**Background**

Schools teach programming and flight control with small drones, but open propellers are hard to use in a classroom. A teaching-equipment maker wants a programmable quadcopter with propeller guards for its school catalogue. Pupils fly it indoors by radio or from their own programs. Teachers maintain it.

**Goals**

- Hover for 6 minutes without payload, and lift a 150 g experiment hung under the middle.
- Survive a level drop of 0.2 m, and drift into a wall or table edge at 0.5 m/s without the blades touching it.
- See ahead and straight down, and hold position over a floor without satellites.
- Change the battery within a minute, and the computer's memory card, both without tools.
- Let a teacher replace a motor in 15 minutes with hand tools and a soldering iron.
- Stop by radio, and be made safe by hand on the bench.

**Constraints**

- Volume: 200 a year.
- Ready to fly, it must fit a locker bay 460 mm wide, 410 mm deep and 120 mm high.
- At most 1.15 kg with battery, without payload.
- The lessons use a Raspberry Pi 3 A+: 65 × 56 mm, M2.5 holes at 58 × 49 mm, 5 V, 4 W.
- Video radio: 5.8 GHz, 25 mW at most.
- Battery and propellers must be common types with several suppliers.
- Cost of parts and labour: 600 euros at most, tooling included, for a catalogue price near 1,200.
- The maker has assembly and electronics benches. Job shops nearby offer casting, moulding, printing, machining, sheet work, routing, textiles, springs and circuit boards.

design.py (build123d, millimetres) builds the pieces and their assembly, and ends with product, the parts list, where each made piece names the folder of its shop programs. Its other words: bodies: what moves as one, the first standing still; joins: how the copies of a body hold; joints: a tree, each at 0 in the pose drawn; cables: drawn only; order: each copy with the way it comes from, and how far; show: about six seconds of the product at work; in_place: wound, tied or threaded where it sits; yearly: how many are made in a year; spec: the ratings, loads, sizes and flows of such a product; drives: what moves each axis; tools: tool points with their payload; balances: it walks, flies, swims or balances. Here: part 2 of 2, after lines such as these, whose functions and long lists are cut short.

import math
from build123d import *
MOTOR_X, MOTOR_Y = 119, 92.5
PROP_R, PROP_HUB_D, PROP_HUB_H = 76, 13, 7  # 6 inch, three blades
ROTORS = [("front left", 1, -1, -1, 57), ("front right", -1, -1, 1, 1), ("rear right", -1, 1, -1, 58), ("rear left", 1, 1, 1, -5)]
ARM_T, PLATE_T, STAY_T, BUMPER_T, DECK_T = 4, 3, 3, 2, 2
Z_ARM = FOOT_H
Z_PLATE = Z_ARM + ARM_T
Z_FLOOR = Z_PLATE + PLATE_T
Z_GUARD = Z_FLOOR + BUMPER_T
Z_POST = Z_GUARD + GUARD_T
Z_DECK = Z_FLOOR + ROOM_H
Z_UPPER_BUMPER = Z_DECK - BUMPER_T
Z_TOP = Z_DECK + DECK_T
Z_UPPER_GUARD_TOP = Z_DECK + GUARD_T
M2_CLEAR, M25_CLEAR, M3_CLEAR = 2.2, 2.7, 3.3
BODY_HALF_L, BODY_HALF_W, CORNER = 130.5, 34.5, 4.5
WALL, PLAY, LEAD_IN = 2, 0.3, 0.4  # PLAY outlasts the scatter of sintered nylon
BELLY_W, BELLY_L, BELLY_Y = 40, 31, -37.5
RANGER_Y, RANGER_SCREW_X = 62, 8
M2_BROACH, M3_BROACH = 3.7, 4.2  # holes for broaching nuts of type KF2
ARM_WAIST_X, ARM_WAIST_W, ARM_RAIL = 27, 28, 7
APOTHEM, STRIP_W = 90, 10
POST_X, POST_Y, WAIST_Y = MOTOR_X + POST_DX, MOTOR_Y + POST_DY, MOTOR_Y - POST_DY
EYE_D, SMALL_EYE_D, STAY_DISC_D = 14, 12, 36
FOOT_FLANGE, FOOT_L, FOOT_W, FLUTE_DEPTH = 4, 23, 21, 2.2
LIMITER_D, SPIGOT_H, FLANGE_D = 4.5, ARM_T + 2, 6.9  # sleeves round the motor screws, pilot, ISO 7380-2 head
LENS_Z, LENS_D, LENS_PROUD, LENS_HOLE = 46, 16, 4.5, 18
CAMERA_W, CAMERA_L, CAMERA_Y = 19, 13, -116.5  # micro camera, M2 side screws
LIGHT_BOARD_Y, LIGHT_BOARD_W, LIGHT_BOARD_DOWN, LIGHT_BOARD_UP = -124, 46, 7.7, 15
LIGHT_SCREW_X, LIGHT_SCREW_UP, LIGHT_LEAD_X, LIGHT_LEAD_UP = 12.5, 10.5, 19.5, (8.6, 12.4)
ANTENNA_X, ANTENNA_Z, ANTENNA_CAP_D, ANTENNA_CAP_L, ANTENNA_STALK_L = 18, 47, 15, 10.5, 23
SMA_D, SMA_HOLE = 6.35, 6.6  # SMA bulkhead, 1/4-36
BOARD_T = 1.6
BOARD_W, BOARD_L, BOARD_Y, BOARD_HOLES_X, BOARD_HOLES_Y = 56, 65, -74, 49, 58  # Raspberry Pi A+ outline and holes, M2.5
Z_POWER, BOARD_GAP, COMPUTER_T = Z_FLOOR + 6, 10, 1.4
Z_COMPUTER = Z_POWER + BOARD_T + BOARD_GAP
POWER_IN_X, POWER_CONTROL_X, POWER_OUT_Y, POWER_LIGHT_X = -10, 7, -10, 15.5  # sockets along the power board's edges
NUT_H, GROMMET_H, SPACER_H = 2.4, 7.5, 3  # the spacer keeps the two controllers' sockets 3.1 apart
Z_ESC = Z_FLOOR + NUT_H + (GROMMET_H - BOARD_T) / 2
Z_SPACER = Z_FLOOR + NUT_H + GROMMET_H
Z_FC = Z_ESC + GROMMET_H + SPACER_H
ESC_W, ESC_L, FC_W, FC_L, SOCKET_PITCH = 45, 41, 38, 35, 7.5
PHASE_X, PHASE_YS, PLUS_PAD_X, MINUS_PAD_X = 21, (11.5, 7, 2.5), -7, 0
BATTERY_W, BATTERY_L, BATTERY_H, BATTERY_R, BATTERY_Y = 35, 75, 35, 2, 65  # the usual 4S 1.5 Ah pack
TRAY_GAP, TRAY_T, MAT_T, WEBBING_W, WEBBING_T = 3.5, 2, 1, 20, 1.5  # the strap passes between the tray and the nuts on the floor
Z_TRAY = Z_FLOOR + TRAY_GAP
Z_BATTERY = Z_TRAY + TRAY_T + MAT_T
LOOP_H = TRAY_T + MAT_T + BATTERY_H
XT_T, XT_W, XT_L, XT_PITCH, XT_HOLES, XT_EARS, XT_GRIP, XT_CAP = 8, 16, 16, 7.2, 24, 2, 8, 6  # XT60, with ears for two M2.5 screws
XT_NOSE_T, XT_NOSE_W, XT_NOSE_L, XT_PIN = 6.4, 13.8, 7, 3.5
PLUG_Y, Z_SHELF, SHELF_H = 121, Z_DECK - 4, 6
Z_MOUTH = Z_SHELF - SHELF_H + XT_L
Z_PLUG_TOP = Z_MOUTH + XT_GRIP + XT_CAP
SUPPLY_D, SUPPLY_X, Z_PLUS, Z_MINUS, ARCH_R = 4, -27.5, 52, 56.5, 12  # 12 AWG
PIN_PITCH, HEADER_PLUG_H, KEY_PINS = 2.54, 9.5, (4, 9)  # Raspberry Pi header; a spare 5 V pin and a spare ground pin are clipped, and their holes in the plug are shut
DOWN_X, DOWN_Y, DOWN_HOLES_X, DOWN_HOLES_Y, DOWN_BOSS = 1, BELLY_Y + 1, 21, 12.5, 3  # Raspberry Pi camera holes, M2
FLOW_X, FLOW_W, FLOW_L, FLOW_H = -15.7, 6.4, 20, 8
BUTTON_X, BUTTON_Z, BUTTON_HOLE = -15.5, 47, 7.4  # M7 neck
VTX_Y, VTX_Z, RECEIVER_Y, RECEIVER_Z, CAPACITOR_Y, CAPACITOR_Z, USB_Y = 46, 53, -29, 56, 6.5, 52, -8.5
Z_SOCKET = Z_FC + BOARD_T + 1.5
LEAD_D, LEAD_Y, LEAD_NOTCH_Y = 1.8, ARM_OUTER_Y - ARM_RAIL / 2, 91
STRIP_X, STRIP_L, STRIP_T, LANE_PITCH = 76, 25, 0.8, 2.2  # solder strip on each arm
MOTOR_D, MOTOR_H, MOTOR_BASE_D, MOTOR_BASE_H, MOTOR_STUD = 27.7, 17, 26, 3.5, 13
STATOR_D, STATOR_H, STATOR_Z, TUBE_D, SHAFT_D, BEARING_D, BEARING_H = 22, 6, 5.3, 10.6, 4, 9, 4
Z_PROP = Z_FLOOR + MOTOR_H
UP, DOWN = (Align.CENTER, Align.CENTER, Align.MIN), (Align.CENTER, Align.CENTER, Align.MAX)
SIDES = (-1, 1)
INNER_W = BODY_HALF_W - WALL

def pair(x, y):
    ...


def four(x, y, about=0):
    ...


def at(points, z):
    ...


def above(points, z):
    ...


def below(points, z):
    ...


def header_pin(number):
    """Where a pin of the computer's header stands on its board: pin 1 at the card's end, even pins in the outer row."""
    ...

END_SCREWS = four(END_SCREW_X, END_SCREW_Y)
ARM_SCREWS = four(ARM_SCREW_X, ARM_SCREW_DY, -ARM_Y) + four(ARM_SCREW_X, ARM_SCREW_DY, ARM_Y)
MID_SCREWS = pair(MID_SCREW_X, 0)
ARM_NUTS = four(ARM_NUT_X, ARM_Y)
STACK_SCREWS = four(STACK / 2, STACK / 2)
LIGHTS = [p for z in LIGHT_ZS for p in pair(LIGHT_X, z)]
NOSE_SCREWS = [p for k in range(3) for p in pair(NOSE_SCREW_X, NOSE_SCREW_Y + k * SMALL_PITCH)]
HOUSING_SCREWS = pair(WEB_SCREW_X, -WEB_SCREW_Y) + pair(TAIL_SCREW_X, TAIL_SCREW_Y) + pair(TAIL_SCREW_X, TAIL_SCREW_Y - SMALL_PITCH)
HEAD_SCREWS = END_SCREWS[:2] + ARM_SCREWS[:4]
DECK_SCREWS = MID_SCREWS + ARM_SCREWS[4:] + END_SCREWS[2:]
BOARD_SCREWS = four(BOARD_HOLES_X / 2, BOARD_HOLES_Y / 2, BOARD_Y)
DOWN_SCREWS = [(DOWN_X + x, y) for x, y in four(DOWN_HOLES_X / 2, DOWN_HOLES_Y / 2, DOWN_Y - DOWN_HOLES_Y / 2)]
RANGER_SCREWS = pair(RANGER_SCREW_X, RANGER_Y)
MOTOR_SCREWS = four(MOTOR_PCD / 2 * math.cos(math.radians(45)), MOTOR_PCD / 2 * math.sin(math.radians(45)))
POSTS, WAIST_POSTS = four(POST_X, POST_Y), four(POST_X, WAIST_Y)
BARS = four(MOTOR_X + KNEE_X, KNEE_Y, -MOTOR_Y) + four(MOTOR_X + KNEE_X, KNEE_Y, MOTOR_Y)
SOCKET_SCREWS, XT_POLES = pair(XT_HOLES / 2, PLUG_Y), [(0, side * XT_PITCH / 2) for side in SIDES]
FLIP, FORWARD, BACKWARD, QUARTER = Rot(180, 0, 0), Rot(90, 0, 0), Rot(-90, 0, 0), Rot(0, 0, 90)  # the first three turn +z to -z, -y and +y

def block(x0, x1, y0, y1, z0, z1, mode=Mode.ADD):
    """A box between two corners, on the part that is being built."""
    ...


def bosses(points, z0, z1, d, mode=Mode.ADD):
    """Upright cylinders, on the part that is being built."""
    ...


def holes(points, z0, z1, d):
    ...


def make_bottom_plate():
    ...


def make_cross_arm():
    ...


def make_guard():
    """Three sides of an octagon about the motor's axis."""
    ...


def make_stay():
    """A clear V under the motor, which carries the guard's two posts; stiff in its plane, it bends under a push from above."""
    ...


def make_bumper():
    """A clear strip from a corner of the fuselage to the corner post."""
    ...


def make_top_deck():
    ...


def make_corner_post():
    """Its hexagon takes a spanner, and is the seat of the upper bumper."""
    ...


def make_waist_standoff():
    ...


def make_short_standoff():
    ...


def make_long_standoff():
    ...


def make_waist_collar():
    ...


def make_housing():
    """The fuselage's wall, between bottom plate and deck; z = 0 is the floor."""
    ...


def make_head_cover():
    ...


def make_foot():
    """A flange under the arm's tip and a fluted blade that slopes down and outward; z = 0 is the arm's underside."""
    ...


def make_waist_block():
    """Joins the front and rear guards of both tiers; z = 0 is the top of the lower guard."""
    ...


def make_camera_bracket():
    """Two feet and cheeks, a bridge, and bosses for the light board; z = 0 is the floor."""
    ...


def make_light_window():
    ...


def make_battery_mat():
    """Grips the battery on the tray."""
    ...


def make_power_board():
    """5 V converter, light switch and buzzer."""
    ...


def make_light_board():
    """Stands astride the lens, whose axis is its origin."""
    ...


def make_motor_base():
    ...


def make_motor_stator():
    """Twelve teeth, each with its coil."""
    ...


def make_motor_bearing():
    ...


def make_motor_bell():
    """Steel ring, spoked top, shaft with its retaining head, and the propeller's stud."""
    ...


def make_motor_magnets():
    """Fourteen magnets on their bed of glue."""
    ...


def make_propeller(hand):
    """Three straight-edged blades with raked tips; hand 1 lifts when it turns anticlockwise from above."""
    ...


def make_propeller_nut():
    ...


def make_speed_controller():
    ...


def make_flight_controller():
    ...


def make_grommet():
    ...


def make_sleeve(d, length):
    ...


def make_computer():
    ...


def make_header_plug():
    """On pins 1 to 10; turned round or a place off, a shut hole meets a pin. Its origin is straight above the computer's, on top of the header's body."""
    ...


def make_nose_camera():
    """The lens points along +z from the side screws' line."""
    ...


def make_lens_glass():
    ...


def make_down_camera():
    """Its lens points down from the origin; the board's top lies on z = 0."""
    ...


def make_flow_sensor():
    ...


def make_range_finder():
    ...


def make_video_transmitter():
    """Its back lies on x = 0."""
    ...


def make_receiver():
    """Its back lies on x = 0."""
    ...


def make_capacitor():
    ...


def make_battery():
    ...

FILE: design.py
def make_battery_strap():
    """Drawn tight round the pack and the tray's bridge, whose underside is z = 0; its end is doubled back through the buckle."""
    top, buckle = LOOP_H + WEBBING_T, BATTERY_W / 4
    with BuildPart() as strap:
        with BuildSketch(Plane.XZ):
            with Locations((0, LOOP_H / 2)):
                RectangleRounded(BATTERY_W + 2 * WEBBING_T, LOOP_H + 2 * WEBBING_T, BATTERY_R + WEBBING_T)
                RectangleRounded(BATTERY_W, LOOP_H, BATTERY_R, mode=Mode.SUBTRACT)
        extrude(amount=WEBBING_W / 2, both=True)
        block(BATTERY_R - BATTERY_W / 2, buckle, -WEBBING_W / 2, WEBBING_W / 2, top, top + WEBBING_T)
        with BuildSketch(Plane.XY.offset(top - WEBBING_T / 2)):
            with Locations((buckle + 1, 0)):
                RectangleRounded(8, WEBBING_W + 5, 2)
                Rectangle(4, WEBBING_W + 1, mode=Mode.SUBTRACT)
        extrude(amount=WEBBING_T)
    return strap.part


def make_battery_socket():
    """XT60, the half on the aircraft; its ears bear on z = 0, it mates along +z, and minus is at the bevelled end."""
    with BuildPart() as socket:
        with Locations((0, 0, -SHELF_H)):
            Box(XT_T, XT_W, XT_L, align=UP)
        chamfer(socket.edges().filter_by(Axis.Z).group_by(Axis.Y)[0], 2.5)
        with BuildSketch():
            RectangleRounded(XT_T, XT_HOLES + 7, 2)
        extrude(amount=XT_EARS)
        with BuildSketch(Plane.XY.offset(XT_L - SHELF_H)) as mouth:
            Rectangle(XT_NOSE_T + 0.2, XT_NOSE_W + 0.2)
            chamfer(mouth.vertices().group_by(Axis.Y)[0], 2.2)
        extrude(amount=-XT_NOSE_L - 0.5, mode=Mode.SUBTRACT)
        holes([(0, side * XT_HOLES / 2) for side in SIDES], 0, XT_EARS, M25_CLEAR)
        bosses(XT_POLES, 0, XT_L - SHELF_H - 1, XT_PIN + 0.04)  # slit pins, which spring in the plug's sleeves
        bosses(XT_POLES, -SHELF_H - 4, -SHELF_H, 4.2)  # solder cups
    return socket.part


def make_battery_plug():
    """XT60, the half on the battery's leads, with a cap over its solder cups."""
    with BuildPart() as plug:
        Box(XT_T, XT_W, XT_GRIP, align=UP)
        chamfer(plug.edges().filter_by(Axis.Z).group_by(Axis.Y)[0], 2.5)
        with BuildSketch() as nose:
            Rectangle(XT_NOSE_T, XT_NOSE_W)
            chamfer(nose.vertices().group_by(Axis.Y)[0], 2.2)
        extrude(amount=-XT_NOSE_L)
        holes(XT_POLES, -XT_NOSE_L, 0, XT_PIN)
        with BuildSketch(Plane.XY.offset(XT_GRIP)):
            SlotOverall(XT_W - 1.5, XT_T - 1, rotation=90)
        extrude(amount=XT_CAP)
        with Locations((0, 0, XT_GRIP / 2)), GridLocations(XT_T, 0, 2, 1), Locations(*[(0, 0, k * 2) for k in (-1, 0, 1)]):
            Box(0.8, XT_W / 2, 1, mode=Mode.SUBTRACT)  # grooves for the fingers
    return plug.part


def make_antenna_socket():
    """Its flange bears on z = 0."""
    with BuildPart() as socket:
        with BuildSketch():
            RegularPolygon(4, 6, major_radius=False)
        extrude(amount=-2)
        Cylinder(SMA_D / 2, 10, align=UP)
        bosses([(0, 0)], -7, -2, 3)
    return socket.part


def make_antenna_stalk():
    start = 4
    with BuildPart() as stalk:
        with BuildSketch(Plane.XY.offset(start)):
            RegularPolygon(4, 6, major_radius=False)
        extrude(amount=7)
        bosses([(0, 0)], start, ANTENNA_STALK_L - 1, 7)
        bosses([(0, 0)], ANTENNA_STALK_L - 1, ANTENNA_STALK_L, ANTENNA_CAP_D - 0.6)
        holes([(0, 0)], start, 10 - WALL, SMA_D)
    return stalk.part


def make_antenna_cap():
    with BuildPart() as cap:
        Cylinder(ANTENNA_CAP_D / 2, ANTENNA_CAP_L, align=UP)
        fillet(cap.edges().group_by(Axis.Z)[-1], 2)
    return cap.part


def make_safety_button():
    """Its shoulder bears on z = 0."""
    with BuildPart() as button:
        Cylinder(4.75, 10, align=DOWN)
        Cylinder(3.5, 5.5, align=UP)
        bosses([(0, 0)], 5.5, 9.5, 4)
        with Locations(*at(pair(2.2, 0), -10)):
            Box(1.6, 0.6, 3.5, align=DOWN)
    return button.part


def make_solder_strip():
    """Three copper lanes with a pad at each end, where a motor is unsoldered without opening the fuselage."""
    with BuildPart() as strip:
        Box(STRIP_L, ARM_RAIL, STRIP_T, align=UP)
        with Locations((0, 0, STRIP_T)), GridLocations(STRIP_L - 4, LANE_PITCH, 2, 3):
            Box(3.4, 1.6, 0.1, align=UP)
    return strip.part


# ---------------------------------------------------------------- bought: fasteners

def make_button_screw(length, d=3, head=5.7, high=1.65, key=2):
    with BuildPart() as screw:
        with BuildSketch(Plane.XZ):
            with BuildLine():
                Polyline((0.2 * head, high), (0, high), (0, -length), (0.38 * d, -length), (d / 2, 0.12 * d - length), (d / 2, 0), (head / 2, 0), (head / 2, 0.15 * high))
                RadiusArc((0.2 * head, high), (head / 2, 0.15 * high), 0.55 * head)
            make_face()
        revolve(axis=Axis.Z)
        with BuildSketch(Plane.XY.offset(high)):
            RegularPolygon(key / 2, 6, major_radius=False)
        extrude(amount=-0.65 * high, mode=Mode.SUBTRACT)
    return screw.part


def make_flange_screw(length):
    """M3 button head with a collar, ISO 7380-2."""
    with BuildPart() as screw:
        add(make_button_screw(length))
        Cylinder(FLANGE_D / 2, 0.55, align=UP)
    return screw.part


def make_sunk_screw(d, length, key):
    with BuildPart() as screw:
        with BuildSketch(Plane.XZ):
            Polygon((0, 0), (0, -length), (0.4 * d, -length), (d / 2, 0.1 * d - length), (d / 2, -0.62 * d), (1.12 * d, 0), align=None)
        revolve(axis=Axis.Z)
        with BuildSketch():
            RegularPolygon(key / 2, 6, major_radius=False)
        extrude(amount=-0.4 * d, mode=Mode.SUBTRACT)
    return screw.part


def make_pan_screw(length):
    """M2, cross recess."""
    with BuildPart() as screw:
        Cylinder(2, 1.6, align=UP)
        fillet(screw.edges().group_by(Axis.Z)[-1], 0.85)
        Cylinder(1, length, align=DOWN)
        block(-1, 1, -0.25, 0.25, 0.7, 1.6, Mode.SUBTRACT)
        block(-0.25, 0.25, -1, 1, 0.7, 1.6, Mode.SUBTRACT)
    return screw.part


def make_nut(d, flats, high, collar=0):
    with BuildPart() as nut:
        with BuildSketch():
            RegularPolygon(flats / 2, 6, major_radius=False)
        extrude(amount=high)
        if collar:
            bosses([(0, 0)], high, high + collar, flats - 0.3)
        holes([(0, 0)], 0, high + collar, d)
    return nut.part


def make_press_nut(d, hole):
    """Broaching nut; the knurl, 0.45 over the hole, cuts into the laminate and is drawn near its root."""
    with BuildPart() as nut:
        Cylinder(2.78, 1.5, align=UP)
        Cylinder((hole + 0.05) / 2, 1.5, align=DOWN)
        holes([(0, 0)], -1.5, 1.5, d)
    return nut.part


def make_insert(d, length):
    with BuildPart() as insert:
        Cylinder((d + 1) / 2, length, align=DOWN)
        holes([(0, 0)], -length, 0, d)
    return insert.part


def make_board_standoff():
    with BuildPart() as standoff:
        with BuildSketch():
            RegularPolygon(2.5, 6, major_radius=False, rotation=30)
        extrude(amount=BOARD_GAP)
        Cylinder(1.25, 6, align=DOWN)
        holes([(0, 0)], BOARD_GAP - 5, BOARD_GAP, 2.5)
    return standoff.part


# ---------------------------------------------------------------- places

Z_DOWN_CAMERA = Z_FLOOR - DOWN_BOSS
Z_HEADER = Z_COMPUTER + COMPUTER_T + 2.5


def corner_places(z):
    """On each motor's axis, with +x pointing outward."""
    return [Pos(side * MOTOR_X, end * MOTOR_Y, z) * Rot(0, 0, 90 - 90 * side) for _, side, end, _, _ in ROTORS]


def rotor_places(z, hands=SIDES):
    return [Pos(side * MOTOR_X, end * MOTOR_Y, z) * Rot(0, 0, angle) for _, side, end, hand, angle in ROTORS if hand in hands]


def bumper_places(z):
    """One shape serves all corners: two of each tier lie turned over."""
    return [Pos(x, y, z + BUMPER_T * (x * y < 0)) * Rot(180 * (y < 0), 180 * (x < 0), 0) for x, y in END_SCREWS]


def copies(places, piece):
    return [place * piece for place in places]


if __name__ == "__main__":
    assembly = Compound(children=[
        Pos(0, 0, Z_PLATE) * make_bottom_plate(),  # Bottom plate-1
        *copies([Pos(0, 0, Z_ARM) * Rot(0, 0, angle) for angle in (180, 0)], make_cross_arm()),  # Cross arm
        Pos(0, 0, Z_FLOOR) * make_housing(),  # Housing-1
        Pos(0, 0, Z_DECK) * make_top_deck(),  # Top deck-1
        Pos(0, 0, Z_TOP) * make_head_cover(),  # Head cover-1
        *copies(corner_places(Z_ARM), make_foot()),  # Foot
        *copies(corner_places(Z_PLATE), make_stay()),  # Stay
        *copies(corner_places(Z_GUARD) + corner_places(Z_DECK), make_guard()),  # Guard
        *copies(bumper_places(Z_FLOOR) + bumper_places(Z_UPPER_BUMPER), make_bumper()),  # Bumper
        *copies(above(POSTS, Z_POST), make_corner_post()),  # Corner post
        *copies(above(END_SCREWS, Z_GUARD), make_short_standoff()),  # Short standoff
        *copies(above(WAIST_POSTS + BARS, Z_POST), make_waist_standoff()),  # Waist standoff
        *copies([place * QUARTER for place in above(ARM_SCREWS + MID_SCREWS, Z_FLOOR)], make_long_standoff()),  # Long standoff
        *copies(above(WAIST_POSTS, Z_FLOOR), make_waist_collar()),  # Waist collar
        *copies([Pos(side * POST_X, 0, Z_POST) * Rot(0, 0, 90 - 90 * side) for side in SIDES], make_waist_block()),  # Waist block
        Pos(0, 0, Z_FLOOR) * make_camera_bracket(),  # Camera bracket-1
        *copies([Pos(x, WALL - BODY_HALF_L, z) * FORWARD for x, z in LIGHTS], make_light_window()),  # Light window
        Pos(0, LIGHT_BOARD_Y, LENS_Z) * FORWARD * make_light_board(),  # Light board-1
        Pos(0, BOARD_Y, Z_POWER) * make_power_board(),  # Power board-1
        Pos(0, BATTERY_Y, Z_TRAY + TRAY_T) * make_battery_mat(),  # Battery mat-1
        *copies(corner_places(Z_FLOOR), make_motor_base()),  # Motor base
        *copies(corner_places(Z_FLOOR), make_motor_stator()),  # Motor stator
        *copies(corner_places(Z_FLOOR + 1.5) + corner_places(Z_FLOOR + STATOR_Z + STATOR_H + 1.5 - BEARING_H), make_motor_bearing()),  # Motor bearing
        *copies(rotor_places(Z_FLOOR), make_motor_bell()),  # Motor bell
        *copies(rotor_places(Z_FLOOR), make_motor_magnets()),  # Motor magnets
        *copies(rotor_places(Z_PROP, [-1]), make_propeller(-1)),  # Propeller CW
        *copies(rotor_places(Z_PROP, [1]), make_propeller(1)),  # Propeller CCW
        *copies(rotor_places(Z_PROP + PROP_HUB_H), make_propeller_nut()),  # Propeller nut
        Pos(0, 0, Z_ESC) * make_speed_controller(),  # Speed controller-1
        Pos(0, 0, Z_FC) * make_flight_controller(),  # Flight controller-1
        *copies(above(STACK_SCREWS, Z_ESC) + above(STACK_SCREWS, Z_FC), make_grommet()),  # Stack grommet
        *copies(above(STACK_SCREWS, Z_SPACER), make_sleeve(6, SPACER_H)),  # Stack spacer
        Pos(0, BOARD_Y, Z_COMPUTER) * make_computer(),  # Computer-1
        Pos(0, BOARD_Y, Z_HEADER) * make_header_plug(),  # Header plug-1
        Pos(0, CAMERA_Y, LENS_Z) * FORWARD * make_nose_camera(),  # Nose camera-1
        Pos(0, 1.5 - BODY_HALF_L - LENS_PROUD, LENS_Z) * FORWARD * make_lens_glass(),  # Lens glass-1
        Pos(DOWN_X, DOWN_Y, Z_DOWN_CAMERA) * make_down_camera(),  # Down camera-1
        Pos(FLOW_X, BELLY_Y, Z_FLOOR) * make_flow_sensor(),  # Flow sensor-1
        Pos(0, RANGER_Y, Z_PLATE) * make_range_finder(),  # Range finder-1
        Pos(INNER_W, VTX_Y, VTX_Z) * make_video_transmitter(),  # Video transmitter-1
        Pos(-INNER_W, RECEIVER_Y, RECEIVER_Z) * make_receiver(),  # Receiver-1
        Pos(INNER_W - 4, CAPACITOR_Y - 1.5, CAPACITOR_Z) * BACKWARD * make_capacitor(),  # Capacitor-1
        Pos(0, BATTERY_Y, Z_BATTERY) * make_battery(),  # Battery-1
        Pos(0, BATTERY_Y, Z_TRAY) * make_battery_strap(),  # Battery strap-1
        Pos(0, PLUG_Y, Z_SHELF) * QUARTER * make_battery_socket(),  # Battery socket-1
        Pos(0, PLUG_Y, Z_MOUTH) * QUARTER * make_battery_plug(),  # Battery plug-1
        Pos(ANTENNA_X, BODY_HALF_L - WALL, ANTENNA_Z) * BACKWARD * make_antenna_socket(),  # Antenna socket-1
        Pos(ANTENNA_X, BODY_HALF_L, ANTENNA_Z) * BACKWARD * make_nut(SMA_D, 8, 1.8),  # Antenna nut, thread lock-1
        Pos(ANTENNA_X, BODY_HALF_L, ANTENNA_Z) * BACKWARD * make_antenna_stalk(),  # Antenna stalk-1
        Pos(ANTENNA_X, BODY_HALF_L + ANTENNA_STALK_L, ANTENNA_Z) * BACKWARD * make_antenna_cap(),  # Antenna cap-1
        Pos(BUTTON_X, BODY_HALF_L - WALL, BUTTON_Z) * BACKWARD * make_safety_button(),  # Safety button-1
        Pos(BUTTON_X, BODY_HALF_L, BUTTON_Z) * BACKWARD * make_nut(7, 10, 2),  # Button nut-1
        *copies(above(four(STRIP_X, LEAD_Y), Z_PLATE), make_solder_strip()),  # Solder strip
        *copies([place * spot for place in corner_places(Z_ARM - FOOT_FLANGE) for spot in below(MOTOR_SCREWS, 0)], make_flange_screw(14)),  # Motor screw, nylon patch
        *copies([place * spot for place in corner_places(Z_ARM - FOOT_FLANGE) for spot in above(MOTOR_SCREWS, 0)], make_sleeve(LIMITER_D, FOOT_FLANGE)),  # Foot sleeve
        *copies(below(ARM_SCREWS, Z_ARM) + below(END_SCREWS, Z_PLATE) + above(HEAD_SCREWS, Z_TOP + 3), make_button_screw(12)),  # Long frame screw, nylon patch
        *copies(below(ARM_NUTS, Z_ARM) + below(MID_SCREWS, Z_PLATE) + below(BARS, Z_GUARD), make_button_screw(8)),  # Short frame screw, nylon patch
        *copies(above(DECK_SCREWS, Z_TOP), make_flange_screw(8)),  # Deck screw, nylon patch
        *copies(below(POSTS + WAIST_POSTS, Z_PLATE), make_flange_screw(12)),  # Lower guard screw, nylon patch
        *copies(above(POSTS + WAIST_POSTS + BARS, Z_UPPER_GUARD_TOP), make_button_screw(8)),  # Upper guard screw, nylon patch
        *copies(above(ARM_NUTS, Z_FLOOR), make_press_nut(3, M3_BROACH)),  # Press nut
        *copies(below(STACK_SCREWS, Z_PLATE), make_sunk_screw(3, 30, 2)),  # Stack screw
        *copies(above(STACK_SCREWS, Z_FLOOR), make_nut(3, 5.5, NUT_H)),  # Stack nut
        *copies(above(STACK_SCREWS, Z_SPACER + SPACER_H + GROMMET_H), make_nut(3, 5.5, NUT_H, 1.6)),  # Stack lock nut
        *copies(below(NOSE_SCREWS + HOUSING_SCREWS, Z_PLATE), make_sunk_screw(2, 6, 1.3)),  # Floor screw, nylon patch
        *copies(below(NOSE_SCREWS + HOUSING_SCREWS, Z_FLOOR) + below(DOWN_SCREWS, Z_DOWN_CAMERA)
                + [Pos(x, LIGHT_BOARD_Y, z) * FORWARD for x, z in pair(LIGHT_SCREW_X, LENS_Z + LIGHT_SCREW_UP)], make_insert(2, 3)),  # Small insert
        *copies(below(DOWN_SCREWS, Z_DOWN_CAMERA - 1) + [Pos(x, LIGHT_BOARD_Y - BOARD_T, z) * FORWARD for x, z in pair(LIGHT_SCREW_X, LENS_Z + LIGHT_SCREW_UP)]
                + [Pos(side * (CAMERA_W / 2 + WALL), CAMERA_Y, LENS_Z) * Rot(0, side * 90, 0) for side in SIDES], make_pan_screw(4)),  # Camera screw, nylon patch
        *copies(below(RANGER_SCREWS, Z_PLATE - BOARD_T), make_pan_screw(6)),  # Range finder screw, nylon patch
        *copies(above(RANGER_SCREWS, Z_FLOOR), make_press_nut(2, M2_BROACH)),  # Range finder nut
        *copies(above(BOARD_SCREWS, Z_POWER), make_insert(2.5, 4)),  # Board insert
        *copies(above(BOARD_SCREWS, Z_POWER + BOARD_T), make_board_standoff()),  # Board standoff, thread lock
        *copies(above(BOARD_SCREWS, Z_COMPUTER + COMPUTER_T), make_button_screw(5, 2.5, 4.7, 1.4, 1.5)),  # Computer screw, nylon patch
        *copies(above(SOCKET_SCREWS, Z_SHELF), make_insert(2.5, 4)),  # Socket insert
        *copies(above(SOCKET_SCREWS, Z_SHELF + XT_EARS), make_button_screw(5, 2.5, 4.7, 1.4, 1.5)),  # Socket screw, nylon patch
    ])


# ---------------------------------------------------------------- product

def named(piece, *numbers):
    return [f"{piece}-{k}" for k in numbers]


def series(piece, last, first=1):
    return named(piece, *range(first, last + 1))


def put(names, way=None, travel=50):
    return {"put": [names] if isinstance(names, str) else names} | ({"from": way, "travel": travel} if way else {})


def thread(male, d, pitch, start, end):
    return {"male": male, "d": d, "pitch": pitch, "from": list(start), "to": list(end)}


def lead(d, colour, *points):
    """A cable on the frame through these points, heading at each from the one before to the one after."""
    ways = [(Vector(points[min(k + 1, len(points) - 1)]) - Vector(points[max(k - 1, 0)])).normalized() for k in range(len(points))]
    return {"d": d, "finish": f"{colour} rubber", "through": [["frame", [round(v, 2) for v in p], [round(v, 3) for v in way]] for p, way in zip(points, ways)]}


def half_turn(x, y, z, radius, start):
    """Points round half a circle about (y, z), in a plane along the fuselage; from the angle start, 0 toward the tail and 90 upward."""
    return [(x, y + radius * math.cos(math.radians(start - k)), z + radius * math.sin(math.radians(start - k))) for k in range(0, 181, 30)]


def motor_leads(side, end):
    """Three phases: from the motor to the arm's solder strip, and from there through the wall's notch and over the floor to the pads on top of the speed controller."""
    leads, rail, pad_z, reach = [], Z_PLATE + STRIP_T + LEAD_D / 2, Z_ESC + BOARD_T + 0.2 + LEAD_D / 2, STRIP_L / 2 - 2
    for k, pad_y in enumerate(PHASE_YS):
        across, lane = (k - 1) * (LEAD_D + 0.1), LEAD_Y - (k - 1) * LANE_PITCH
        outer = [(MOTOR_X - 9, MOTOR_Y - across, Z_FLOOR + 2), (MOTOR_X - 19, MOTOR_Y + 2.5 - across, Z_FLOOR + 1.4), (STRIP_X + reach + 4, lane - 0.4, rail + 0.4), (STRIP_X + reach, lane, rail)]
        inner = [(STRIP_X - reach, lane, rail), (57, lane - 0.5, rail + 0.2), (46, LEAD_NOTCH_Y + 3 - across, Z_FLOOR + 1), (37.5, LEAD_NOTCH_Y - across, Z_FLOOR + 1.5)]
        if end < 0:
            inner += [(22 + across, 84 - across, Z_FLOOR + 2.4), (17.3 + across, 68, Z_FLOOR + 3.3), (17.3 + across, 46, Z_FLOOR + 3.6), (21.5 + across, 33, Z_FLOOR + 4.6)]
        else:
            inner += [(28 + across, 84 - across, Z_FLOOR + 1.3), (26 + across, 70, Z_FLOOR + 1.2), (26 + across, 42, Z_FLOOR + 1.5), (26 + across, 33, Z_FLOOR + 2)]
        leads += [lead(LEAD_D, "black", *[(side * x, end * y, z) for x, y, z in points]) for points in (outer, inner + [(25.8 + across, 24, Z_FLOOR + 4.5), (25.4 + across, pad_y + 6, pad_z), (PHASE_X, pad_y, pad_z)])]
    return leads


def header_end(*pins):
    """Where a lead for these pins enters the header plug."""
    return header_pin(pins[0])[0], BOARD_Y + sum(header_pin(k)[1] for k in pins) / len(pins), Z_HEADER + HEADER_PLUG_H


def flange_screw(length, finish):
    return {"bought": f"flanged button head screw M3 x {length}, hexagon socket 2, ISO 7380-2", "material": "steel", "finish": finish, "grams": round(0.26 + 0.045 * length, 2), "threads": [thread(True, 3, 0.5, (0, 0, 0), (0, 0, -length))]}


ALLOY = {"material": "aluminium 7075-T6", "finish": "black anodised"}
LAMINATE = {"material": "phenolic laminate", "finish": "#1c1c1e plastic"}
CLEAR = {"material": "PC", "finish": "clear"}
PRINTED = {"material": "PA12", "finish": "#2b2b2d plastic"}
ANODISED = {"material": "aluminium 6061-T6", "finish": "black anodised"}
MOTOR = "brushless outrunner motor 2206, 1900 KV, 14.8 V 30 A, 12 slots, 14 poles, M5 stud"
ANTENNA = "5.8 GHz circular antenna, SMA, short stalk"
CAMERA = "micro video camera 19 x 19, M12 lens, 5 V 0.6 W"
TOP, BOTTOM, FRONT, REAR = [0, 0, 1], [0, 0, -1], [0, -1, 0], [0, 1, 0]
Z_POWER_SOCKET, Z_CUPS, Z_PAD = Z_POWER + BOARD_T + 2.5, Z_SHELF - SHELF_H - 2.5, Z_ESC + BOARD_T + 0.5 + SUPPLY_D / 2
PLUG_DEPTH = 4  # how far a plug's lead goes into its socket
POWER_REAR, POWER_FRONT = BOARD_Y + BOARD_L / 2 - PLUG_DEPTH, BOARD_Y - BOARD_L / 2 + PLUG_DEPTH
PROPELLERS = ["Propeller CW-1", "Propeller CCW-1", "Propeller CW-2", "Propeller CCW-2"]

product = {
    "name": "Teaching quadcopter with propeller guards",
    "yearly": 200,
    "pieces": {
        "Bottom plate": {"folder": "bottom_plate", **LAMINATE},
        "Cross arm": {"folder": "cross_arm", **ALLOY},
        "Guard": {"folder": "guard", **ALLOY},
        "Stay": {"folder": "stay", **CLEAR},
        "Bumper": {"folder": "bumper", **CLEAR},
        "Top deck": {"folder": "top_deck", **CLEAR},
        "Housing": {"folder": "housing", **PRINTED},
        "Head cover": {"folder": "head_cover", **PRINTED},
        "Foot": {"folder": "foot", **PRINTED},
        "Waist block": {"folder": "waist_block", **PRINTED},
        "Camera bracket": {"folder": "camera_bracket", **PRINTED},
        "Corner post": {"folder": "corner_post", **ANODISED},
        "Short standoff": {"folder": "short_standoff", **ANODISED},
        "Waist standoff": {"folder": "waist_standoff", **ANODISED},
        "Long standoff": {"folder": "long_standoff", **ANODISED},
        "Waist collar": {"folder": "waist_collar", "material": "aluminium 6061-T6", "finish": "aluminium"},
        "Light window": {"folder": "light_window", "material": "acrylic", "finish": "white plastic"},
        "Battery mat": {"folder": "battery_mat", "material": "rubber EPDM", "finish": "black rubber"},
        "Power board": {"folder": "power_board", "material": "FR4", "finish": "green plastic"},
        "Light board": {"folder": "light_board", "material": "FR4", "finish": "black plastic"},
        "Motor base": {"bought": MOTOR, "material": "aluminium 7075", "finish": "grey anodised", "grams": 3.6, "threads": [thread(False, 3, 0.5, (x, y, 0), (x, y, MOTOR_BASE_H)) for x, y in MOTOR_SCREWS]},
        "Motor stator": {"bought": MOTOR, "material": "copper on silicon steel", "finish": "copper", "grams": 11.5},
        "Motor bearing": {"bought": MOTOR, "material": "bearing steel", "finish": "steel", "grams": 1},
        "Motor bell": {"bought": MOTOR, "material": "aluminium and steel", "finish": "black anodised", "grams": 8.7, "threads": [thread(True, 5, 0.8, (0, 0, MOTOR_H), (0, 0, MOTOR_H + MOTOR_STUD))]},
        "Motor magnets": {"bought": MOTOR, "material": "neodymium", "finish": "nickel", "grams": 4.2},
        "Propeller CW": {"bought": "three-blade propeller 6 x 5 inch, clockwise, bore 5", "material": "PC", "finish": "#2e2e30 plastic", "grams": 5.5},
        "Propeller CCW": {"bought": "three-blade propeller 6 x 5 inch, anticlockwise, bore 5", "material": "PC", "finish": "#2e2e30 plastic", "grams": 5.5},
        "Propeller nut": {"bought": "pointed propeller lock nut M5 with nylon insert, hexagon 8", "material": "aluminium 7075", "finish": "black anodised", "grams": 0.8, "threads": [thread(False, 5, 0.8, (0, 0, 0), (0, 0, 6.6))]},
        "Speed controller": {"bought": "four-channel brushless speed controller with current sensor, 4 x 40 A, 3 to 6 cells, 30.5 mm holes", "material": "FR4", "finish": "#1d4f7a plastic", "grams": 12},
        "Flight controller": {"bought": "flight controller F405 with inertial sensor, debug port and 5 V regulator, 1 W, 30.5 mm holes", "material": "FR4", "finish": "#22355e plastic", "grams": 7},
        "Stack grommet": {"bought": "damping grommet M3 for flight controllers, 7.5 high", "material": "silicone", "finish": "#c8502a rubber", "grams": 0.15},
        "Stack spacer": {"bought": "aluminium round spacer M3 x 3, plain, outside 6", "material": "aluminium", "finish": "plain aluminium", "grams": 0.16},
        "Computer": {"bought": "single-board computer Raspberry Pi 3 A+ with heat sink, 5 V 4 W", "material": "FR4", "finish": "green plastic", "grams": 31},
        "Header plug": {"bought": "crimp plug 2 x 5, 2.54 mm pitch, with two keying pegs", "material": "PA6", "finish": "black plastic", "grams": 1},
        "Nose camera": {"bought": CAMERA, "material": "ABS", "finish": "black plastic", "grams": 8, "threads": [thread(False, 2, 0.4, (s * CAMERA_W / 2, 0, 0), (s * (CAMERA_W / 2 - 3.5), 0, 0)) for s in SIDES]},
        "Lens glass": {"bought": CAMERA, "material": "glass", "finish": "#0a0c14 paint", "grams": 0.4},
        "Down camera": {"bought": "camera module 25 x 24 with ribbon, 3.3 V 0.8 W", "material": "FR4", "finish": "#3a3a46 plastic", "grams": 3},
        "Flow sensor": {"bought": "optical flow sensor module, 5 V 0.2 W", "material": "ABS", "finish": "#8a8c98 plastic", "grams": 2},
        "Range finder": {"bought": "laser range finder module VL53L1X, 5 V 0.1 W", "material": "FR4", "finish": "#332c4c plastic", "grams": 1},
        "Video transmitter": {"bought": "5.8 GHz video transmitter 25 mW, 7 to 24 V, 1 W", "material": "FR4", "finish": "aluminium", "grams": 7},
        "Receiver": {"bought": "2.4 GHz control receiver with ceramic aerial, 5 V 0.3 W", "material": "FR4", "finish": "green plastic", "grams": 1.2},
        "Capacitor": {"bought": "low-ESR electrolytic capacitor 330 uF 35 V, 8 x 14", "material": "aluminium", "finish": "black plastic", "grams": 1.3},
        "Battery": {"bought": "lithium polymer battery 4S 14.8 V 1.5 Ah 100C, 75 x 35 x 35, with 12 AWG leads and balance lead", "material": "lithium polymer", "finish": "#3c4a66 plastic", "grams": 170},
        "Battery strap": {"bought": "hook-and-loop battery strap 20 x 200 with buckle, non-slip", "material": "fabric", "finish": "black fabric", "grams": 4},
        "Battery socket": {"bought": "XT60 panel connector, male, 60 A, two holes for M2.5", "material": "PA6", "finish": "yellow plastic", "grams": 4.5},
        "Battery plug": {"bought": "XT60 connector, female, 60 A, with cap", "material": "PA6", "finish": "yellow plastic", "grams": 4},
        "Antenna socket": {"bought": "SMA bulkhead socket with MMCX pigtail", "material": "brass", "finish": "brass", "grams": 3, "threads": [thread(True, SMA_D, 0.706, (0, 0, 0), (0, 0, 10))]},
        "Antenna nut, thread lock": {"bought": "SMA panel nut 1/4-36, hexagon 8", "material": "brass", "finish": "brass", "grams": 0.4, "threads": [thread(False, SMA_D, 0.706, (0, 0, 0), (0, 0, 1.8))]},
        "Antenna stalk": {"bought": ANTENNA, "material": "brass", "finish": "chrome", "grams": 4, "threads": [thread(False, SMA_D, 0.706, (0, 0, 4), (0, 0, 10 - WALL))]},
        "Antenna cap": {"bought": ANTENNA, "material": "ABS", "finish": "black plastic", "grams": 1.5},
        "Safety button": {"bought": "latching push button switch M7, normally open, 1 A", "material": "PA6", "finish": "red plastic", "grams": 2, "threads": [thread(True, 7, 0.75, (0, 0, 0), (0, 0, 5.5))]},
        "Button nut": {"bought": "thin panel nut M7x0.75, hexagon 10, 2 thick, brass", "material": "brass", "finish": "nickel", "grams": 0.8, "threads": [thread(False, 7, 0.75, (0, 0, 0), (0, 0, 2))]},
        "Solder strip": {"bought": "self-adhesive motor lead strip (race wire) 25 x 7, three lanes, 35 A", "material": "FR4", "finish": "black plastic", "grams": 0.4},
        # Liquid thread lock would craze the polycarbonate and the camera's case, so the screws have a nylon patch
        # Motor screws take 0.5 N m: sleeves carry it through the foot, and the motor's base spreads it to 13 MPa on the stay
        # Screws into posts and standoffs take 0.15 N m over the patch's drag: 250 N, 13 MPa on polycarbonate at a hexagon's end and 9 under a flanged head
        "Motor screw, nylon patch": flange_screw(14, "blackened steel"),
        "Foot sleeve": {"bought": "knurled compression limiter for M3, 4 long, outside 4.5, aluminium", "material": "aluminium", "finish": "plain aluminium", "grams": 0.08},
        "Deck screw, nylon patch": flange_screw(8, "blackened steel"),
        "Long frame screw, nylon patch": {"bought": "ISO7380 M3x12", "finish": "blackened steel"},
        "Short frame screw, nylon patch": {"bought": "ISO7380 M3x8", "finish": "blackened steel"},
        "Lower guard screw, nylon patch": flange_screw(12, "zinc steel"),
        "Upper guard screw, nylon patch": {"bought": "ISO7380 M3x8", "finish": "blackened steel"},
        "Press nut": {"bought": "knurled broaching nut KF2 M3 for laminates", "material": "steel", "finish": "zinc steel", "grams": 0.3, "threads": [thread(False, 3, 0.5, (0, 0, -1.5), (0, 0, 1.5))]},
        "Stack screw": {"bought": "ISO10642 M3x30", "finish": "blackened steel"},
        "Stack nut": {"bought": "ISO4032 M3"},
        "Stack lock nut": {"bought": "ISO10511 M3"},
        "Floor screw, nylon patch": {"bought": "ISO10642 M2x6", "finish": "zinc steel"},
        "Small insert": {"bought": "INSERT M2x3"},
        "Camera screw, nylon patch": {"bought": "ISO7045 M2x4", "finish": "blackened steel"},
        "Range finder screw, nylon patch": {"bought": "ISO7045 M2x6"},
        "Range finder nut": {"bought": "knurled broaching nut KF2 M2 for laminates", "material": "steel", "finish": "zinc steel", "grams": 0.35, "threads": [thread(False, 2, 0.4, (0, 0, -1.5), (0, 0, 1.5))]},
        "Board insert": {"bought": "INSERT M2.5x4"},
        "Board standoff, thread lock": {"bought": "male-female hexagon standoff M2.5 x 10 + 6, 5 across flats, aluminium", "material": "aluminium", "finish": "plain aluminium", "grams": 0.6,
                           "threads": [thread(True, 2.5, 0.45, (0, 0, -0.675), (0, 0, -6)), thread(False, 2.5, 0.45, (0, 0, BOARD_GAP), (0, 0, BOARD_GAP - 5))]},
        "Computer screw, nylon patch": {"bought": "ISO7380 M2.5x5"},
        "Socket insert": {"bought": "INSERT M2.5x4"},
        "Socket screw, nylon patch": {"bought": "ISO7380 M2.5x5"},
    },
    "bodies": {"frame": ["Bottom plate-1"], **{f"{name} rotor": [f"Motor bell-{k}", f"Motor magnets-{k}", PROPELLERS[k - 1], f"Propeller nut-{k}"] for k, (name, *_) in enumerate(ROTORS, 1)}},
    "joins": [
        *[[nut, "Bottom plate-1", "press"] for nut in series("Press nut", 4) + series("Range finder nut", 2)],
        # The knurled inserts and sleeves are melted in, on a jig with the holes of the mating piece
        *[[insert, "Camera bracket-1", "press"] for insert in series("Small insert", 6) + series("Small insert", 18, 17)],
        *[[insert, "Housing-1", "press"] for insert in series("Small insert", 16, 7) + series("Board insert", 4) + series("Socket insert", 2)],
        *[[f"Foot sleeve-{k}", f"Foot-{(k + 3) // 4}", "press"] for k in range(1, 17)],
        *[[piece, "Housing-1", "glue"] for piece in series("Light window", 4) + ["Capacitor-1", "Battery mat-1"]],
        # These stick on with double-sided tape and can be peeled off
        *[[piece, "Housing-1", "glue"] for piece in ("Flow sensor-1", "Video transmitter-1", "Receiver-1")],
        *[[f"Solder strip-{k}", f"Cross arm-{(k + 1) // 2}", "glue"] for k in range(1, 5)],
        ["Battery strap-1", "Housing-1", "tie"], ["Battery strap-1", "Battery-1", "tie"],
        # Both plugs hold by their sprung contacts and are pulled by hand
        ["Battery plug-1", "Battery socket-1", "press"], ["Header plug-1", "Computer-1", "press"],
    ],
    "joints": [{"name": name, "type": "hinge", "on": "frame", "moves": f"{name} rotor", "at": [side * MOTOR_X, end * MOTOR_Y, Z_FLOOR + STATOR_Z], "axis": [0, 0, 1]} for name, side, end, _, _ in ROTORS],
    # 5 mN m an ampere: in the windings 17 A lasting and 29 A at peak, with which the propeller reaches 16,000 rpm and lifts 10 N; hover is near 8,000 rpm
    "drives": [{"joint": name, "by": [f"Motor stator-{k}", f"Motor bell-{k}"], "rated": 0.08, "peak": 0.14, "speed": 16000 * 6, "brake": False} for k, (name, *_) in enumerate(ROTORS, 1)],
    "tools": [{"on": "Bottom plate-1", "at": [0, 0, Z_PLATE], "payload_kg": 0.15}],  # hung from the two middle frame screws
    "balances": True,

    # Rails
    #   14.8 V, 14.5 A in hover, 60 A at most: battery (150 A), XT60 plug (60 A), 12 AWG leads (85 A), speed controller with its capacitor.
    #     The controller steps the voltage down, so a motor draws less from the pack than flows in its windings:
    #     130 W or 9.3 A at rated torque (38 A in all), 310 W or 22 A at peak. Any two motors may be at peak together with the others near hover;
    #     the flight controller reads the speed controller's shunt and holds the sum to 60 A, which still lifts 30 N.
    #     The main fuse is still missing: the plus lead needs one that carries these 60 A and opens only on a short
    #   14.8 V, 0.6 A: speed controller, two-core lead, power board (fused at 2 A)
    #   14.8 V, 0.4 A: speed controller, eight-core harness, flight controller, and on to the video transmitter
    #   5 V, 3 A: power board's converter; computer, lights, buzzer
    #   5 V, 1 A: flight controller's regulator; nose camera, receiver, flow sensor, range finder
    # Motors: each has one 40 A channel of the speed controller and three 20 AWG leads, by way of the arm's solder strip; no brake, no encoder
    # Down camera: ribbon to the computer. Computer, receiver and flow sensor: serial ports of the flight controller. Range finder: its I2C port
    # Battery: the flight controller measures its voltage, sounds the buzzer at 14 V and lands at 13.2 V; the power board shuts off near 10.5 V.
    #   The pack has no protection chip, and the controllers and radios drain it until it is unplugged
    # Lights and buzzer: two open-drain outputs of the flight controller, by a three-core lead to the power board
    # Header plug: 5 V on pin 2, ground on pin 6, the serial port on pins 8 and 10
    # Stopping: the radio's switch stops all four channels. The XT60 cuts all power; it stands free on the tail and is mated last
    # Safety button, on the tail wall: latched in, it grounds the reset pin of the flight controller's debug port. The motor signals cease, whatever
    #   the firmware, and the speed controller stops all four motors. Let out, the aircraft starts disarmed; only the radio arms it
    "cables": [
        *[cable for _, side, end, _, _ in ROTORS for cable in motor_leads(side, end)],
        *[lead(SUPPLY_D, colour, (x, PLUG_Y - 2 * ARCH_R, Z_BATTERY + BATTERY_H), *half_turn(x, PLUG_Y - ARCH_R, Z_PLUG_TOP + 2.5, ARCH_R, 180), (x, PLUG_Y, Z_PLUG_TOP))
          for colour, x in (("red", -XT_PITCH / 2), ("black", XT_PITCH / 2))],
        lead(SUPPLY_D, "red", (-XT_PITCH / 2, PLUG_Y, Z_CUPS), (-9.5, 114, Z_CUPS - 0.3), (-18, 109.5, Z_PLUS), (-25, 103, Z_PLUS), (SUPPLY_X, 92, Z_PLUS), (SUPPLY_X, 80, Z_PLUS), (SUPPLY_X, 48, Z_PLUS),
             (SUPPLY_X, 37, Z_PLUS), (-24, 26.5, 50.5), (-15.5, 20.8, 48), (PLUS_PAD_X, 19, Z_PAD)),
        lead(SUPPLY_D, "black", (XT_PITCH / 2, PLUG_Y, Z_CUPS), (-1.2, 114.5, Z_CUPS + 0.3), (-8.5, 109.9, 54.8), (-17.5, 106.8, Z_MINUS), (-24.5, 101, Z_MINUS), (SUPPLY_X, 91, Z_MINUS), (SUPPLY_X, 80, Z_MINUS), (SUPPLY_X, 48, Z_MINUS),
             (SUPPLY_X, 37, Z_MINUS), (-24, 26, 55.5), (-14.5, 20.7, 53.5), (-5.5, 20.2, 50), (MINUS_PAD_X, 19, Z_PAD)),
        *[lead(1, colour, (INNER_W - 4 + dx, CAPACITOR_Y + 13.5, CAPACITOR_Z), (25 + dx, y + 5, z + 3), (15, y + 3.2, z), (5, y, z - 1), (x, y, Z_PAD - 1.5))
          for colour, dx, x, y, z in (("red", -1.75, PLUS_PAD_X + 1.5, 16.2, 46), ("black", 1.75, MINUS_PAD_X + 1.5, 17.5, 47.6))],
        lead(0.9, "white", (3, -ESC_L / 2, Z_ESC + 3), *half_turn(3, -ESC_L / 2 - 3, Z_ESC + 6, 3, 270), (3, -FC_L / 2, Z_FC - 1.4)),
        *[lead(1.3, colour, (-SOCKET_PITCH + dx, -ESC_L / 2, Z_ESC + 3), (-8.5 + dx, -30, 45), (POWER_IN_X + dx, POWER_REAR, Z_POWER_SOCKET)) for colour, dx in (("black", -1.25), ("red", 1.25))],
        lead(1.4, "yellow", (POWER_CONTROL_X, POWER_REAR, Z_POWER_SOCKET), (6, -39, Z_POWER_SOCKET), (0.5, -30, 47), (0, -23.5, 53), (0, -FC_L / 2, Z_SOCKET)),
        *[lead(1.3, colour, (BOARD_W / 2 - PLUG_DEPTH, BOARD_Y + POWER_OUT_Y + dy, Z_POWER_SOCKET), (29, BOARD_Y + POWER_OUT_Y + dy, Z_POWER_SOCKET + 0.4), (33, BOARD_Y + POWER_OUT_Y + dy, 50.5), (32.5, BOARD_Y + POWER_OUT_Y + dy, 57),
               (28.3, -81.5 + 1.2 * dy, 63), (27 - 0.7 * dy, -73, 69 - 0.3 * dy), (27 - 0.6 * dy, -63, 72 - 0.5 * dy), (26, header_end(pin)[1] - 2, 71 - 0.4 * dy), header_end(pin))
          for colour, dy, pin in (("red", -1.25, 2), ("black", 1.25, 6))],
        lead(1.4, "green", header_end(8, 10), (23.5, -59, 70.2), (18.5, -58.5, 69.5), (16, -55, 63.5), (15.5, -47, 59.5), (15, -35, 58), (12.5, -26, 56), (8.3, -21.5, Z_SOCKET), (SOCKET_PITCH, -FC_L / 2, Z_SOCKET)),
        *[lead(1, colour, (POWER_LIGHT_X + dx, POWER_FRONT, Z_POWER_SOCKET), (POWER_LIGHT_X + 1 + dx, -111.5, 48 + dx), (LIGHT_LEAD_X, -119, LENS_Z + up - 1), (LIGHT_LEAD_X, LIGHT_BOARD_Y, LENS_Z + up))
          for colour, dx, up in (("red", -1, LIGHT_LEAD_UP[0]), ("black", 1, LIGHT_LEAD_UP[1]))],
        lead(1.4, "yellow", (0, CAMERA_Y + CAMERA_L / 2, 39.7), (0, -98, 39), (0, -70, 39), (-3, -45, 39.5), (-3.5, -35, 44), (-6.5, -27, 49), (-SOCKET_PITCH, -22.5, 53.6), (-SOCKET_PITCH, -FC_L / 2, Z_SOCKET)),
        lead(1.4, "yellow", (FC_W / 2, SOCKET_PITCH, Z_SOCKET), (23.5, 9, 56), (28, 17, 57.5), (29.5, VTX_Y - 15.5, VTX_Z + 2)),
        lead(1.4, "grey", (29.2, VTX_Y + 15.5, VTX_Z - 1), (27, 80, 50), (25, 102, 48), (21.5, 109, ANTENNA_Z), (ANTENNA_X + 0.3, 115, ANTENNA_Z), (ANTENNA_X, BODY_HALF_L - WALL - 7, ANTENNA_Z)),
        lead(0.3, "white", (DOWN_X, DOWN_Y + 9.5, Z_DOWN_CAMERA + 1.3), (DOWN_X, -24.5, 36.5), (-3, -27.5, 41), (-13, -33, 43), (-16.5, -37, 53), (-16.5, -46, 61), (-16.5, -62, 63), (-16.5, -83, 63.5), (-16.5, BOARD_Y - 12.5, Z_COMPUTER + COMPUTER_T + 5.5)),
        lead(1.2, "blue", (FLOW_X, BELLY_Y + 6.3, Z_FLOOR + 2), (FLOW_X - 1, -29.5, 42.5), (-22, -20, 48), (-24.5, -9, 49.5), (-24, -2, 53.5), (-FC_W / 2, 0, Z_SOCKET)),
        lead(1.2, "white", (-29.8, RECEIVER_Y + 10, RECEIVER_Z), (-28.5, -13, 55.5), (-24, -8.3, Z_SOCKET), (-FC_W / 2, -SOCKET_PITCH, Z_SOCKET)),
        lead(1.2, "blue", (0, RANGER_Y - 2, Z_PLATE + 1.7), (0, RANGER_Y - 4, Z_PLATE + 2.1), (0, 55.7, 36.7), (0, 52, 37), (0, 47, 37), (0, 32, 37), (2, 24, 37.4), (7, 21.7, 41), (11, 21.8, 48), (9.5, 21.3, 54), (SOCKET_PITCH, FC_L / 2, Z_SOCKET)),
        *[lead(0.9, colour, (BUTTON_X + dx, BODY_HALF_L - WALL - 13.5, BUTTON_Z), (BUTTON_X - 3 + dx, 110.5, BUTTON_Z), (-27 + dx / 3, 103, BUTTON_Z), (-30 + dx / 3, 90, BUTTON_Z), (-30 + dx / 3, 40, BUTTON_Z),
               (-30 + dx / 3, 24, 48.5), (-28.5 + dx / 3, 14, 52.5), (-24, SOCKET_PITCH + 0.5 + dx / 3, Z_SOCKET), (-FC_W / 2, SOCKET_PITCH + dx / 3, Z_SOCKET))
          for colour, dx in (("black", -2.2), ("red", 2.2))],
    ],
    # Leads are laid and soldered as their pieces go in, and the open strap is threaded under the tray before the housing goes on;
    # the battery's plug stays on its leads, but is listed apart
    "order": [
        put("Bottom plate-1"),
        put(series("Press nut", 4) + series("Range finder nut", 2), TOP), put(series("Cross arm", 2), BOTTOM), put(series("Short frame screw, nylon patch", 4), BOTTOM),
        *[step for k in range(1, 5) for step in ({"group": f"foot {k}", "steps": [put(f"Foot-{k}"), put(series("Foot sleeve", 4 * k, 4 * k - 3), TOP)]}, put(f"@foot {k}", BOTTOM))],
        put(series("Stay", 4), TOP),
        *[put([f"Motor {part}-{k}" for part in ("base", "stator", "bearing", "bell", "magnets")] + [f"Motor bearing-{k + 4}"], TOP) for k in range(1, 5)],
        put(series("Motor screw, nylon patch", 16), BOTTOM), put(series("Solder strip", 4), TOP),
        put("Range finder-1", BOTTOM), put(series("Range finder screw, nylon patch", 2), BOTTOM),
        put(series("Stack screw", 4), BOTTOM), put(series("Stack nut", 4), TOP),
        {"group": "housing", "steps": [
            put("Housing-1"), put(series("Small insert", 16, 7), BOTTOM), put(series("Board insert", 4) + series("Socket insert", 2), TOP), put(series("Light window", 4), FRONT),
            put("Down camera-1", BOTTOM), put(series("Camera screw, nylon patch", 4), BOTTOM), put("Flow sensor-1", BOTTOM),
            {"put": ["Antenna socket-1", "Safety button-1"], "path": [[0, -24, 0], [0, 0, 40]]}, put(["Antenna nut, thread lock-1", "Button nut-1"], REAR),
            put(["Video transmitter-1", "Receiver-1", "Battery socket-1", "Battery mat-1"], TOP), put(series("Socket screw, nylon patch", 2), TOP)]},
        put("@housing", TOP), put(series("Floor screw, nylon patch", 12, 7), BOTTOM),
        {"group": "speed controller", "steps": [put("Speed controller-1"), put(series("Stack grommet", 4), TOP, 15)]}, put("@speed controller", TOP),
        put("Capacitor-1", TOP), put(series("Stack spacer", 4), TOP),
        {"group": "flight controller", "steps": [put("Flight controller-1"), put(series("Stack grommet", 8, 5), TOP, 15)]}, put("@flight controller", TOP),
        put(series("Stack lock nut", 4), TOP),
        {"group": "nose", "steps": [
            put("Camera bracket-1"), put(series("Small insert", 6), BOTTOM), put(series("Small insert", 18, 17), FRONT), put(["Nose camera-1", "Lens glass-1"], BOTTOM),
            put("Camera screw, nylon patch-7", [-1, 0, 0]), put("Camera screw, nylon patch-8", [1, 0, 0]), put("Light board-1", FRONT), put(series("Camera screw, nylon patch", 6, 5), FRONT)]},
        {"put": ["@nose"], "path": [[0, 8, 0], [0, 0, 50]]}, put(series("Floor screw, nylon patch", 6), BOTTOM),
        *[put(f"Bumper-{k}", [math.copysign(1, x), math.copysign(1, y), 0], 30) for k, (x, y) in enumerate(END_SCREWS, 1)],
        put(series("Short standoff", 4) + series("Long standoff", 10), TOP),
        put(series("Long frame screw, nylon patch", 12) + series("Short frame screw, nylon patch", 6, 5), BOTTOM),
        put("Power board-1", TOP), put(series("Board standoff, thread lock", 4), TOP), put("Computer-1", TOP), put(series("Computer screw, nylon patch", 4), TOP), put("Header plug-1", TOP),
        put(["Antenna stalk-1", "Antenna cap-1"], REAR),
        put(series("Waist collar", 4), TOP), put(series("Guard", 4), TOP), put(series("Waist block", 2), TOP),
        put(series("Corner post", 4) + series("Waist standoff", 12), TOP), put(series("Lower guard screw, nylon patch", 8) + series("Short frame screw, nylon patch", 14, 7), BOTTOM),
        put(series("Bumper", 8, 5), TOP), put("Top deck-1", TOP),
        put(series("Deck screw, nylon patch", 8), TOP), put("Head cover-1", TOP), put(series("Long frame screw, nylon patch", 18, 13), TOP),
        put(series("Guard", 8, 5), TOP), put(series("Upper guard screw, nylon patch", 16), TOP),
        put(PROPELLERS, TOP), put(series("Propeller nut", 4), TOP),
        put("Battery-1", TOP), {"put": ["Battery strap-1"], "in_place": "tied"}, put("Battery plug-1", TOP),
    ],
    "show": [
        {"light": True, "seconds": 0.6},
        {"move": {name: hand * 360 for name, _, _, hand, _ in ROTORS}, "seconds": 1.6},
        {"move": {name: hand * 2520 for name, _, _, hand, _ in ROTORS}, "seconds": 4, "steady": True},
    ],
    "spec": {"grams": 1020, "size": [2 * (MOTOR_X + APOTHEM), 2 * POST_Y + EYE_D, Z_PLUG_TOP], "volts": 14.8, "watts": 215, "run_hours": 0.1,
             "loads": [{"on": "Motor base-1", "newtons": 10.5, "way": TOP, "at": [MOTOR_X, -MOTOR_Y, Z_FLOOR]}]},  # one rotor's full thrust
}
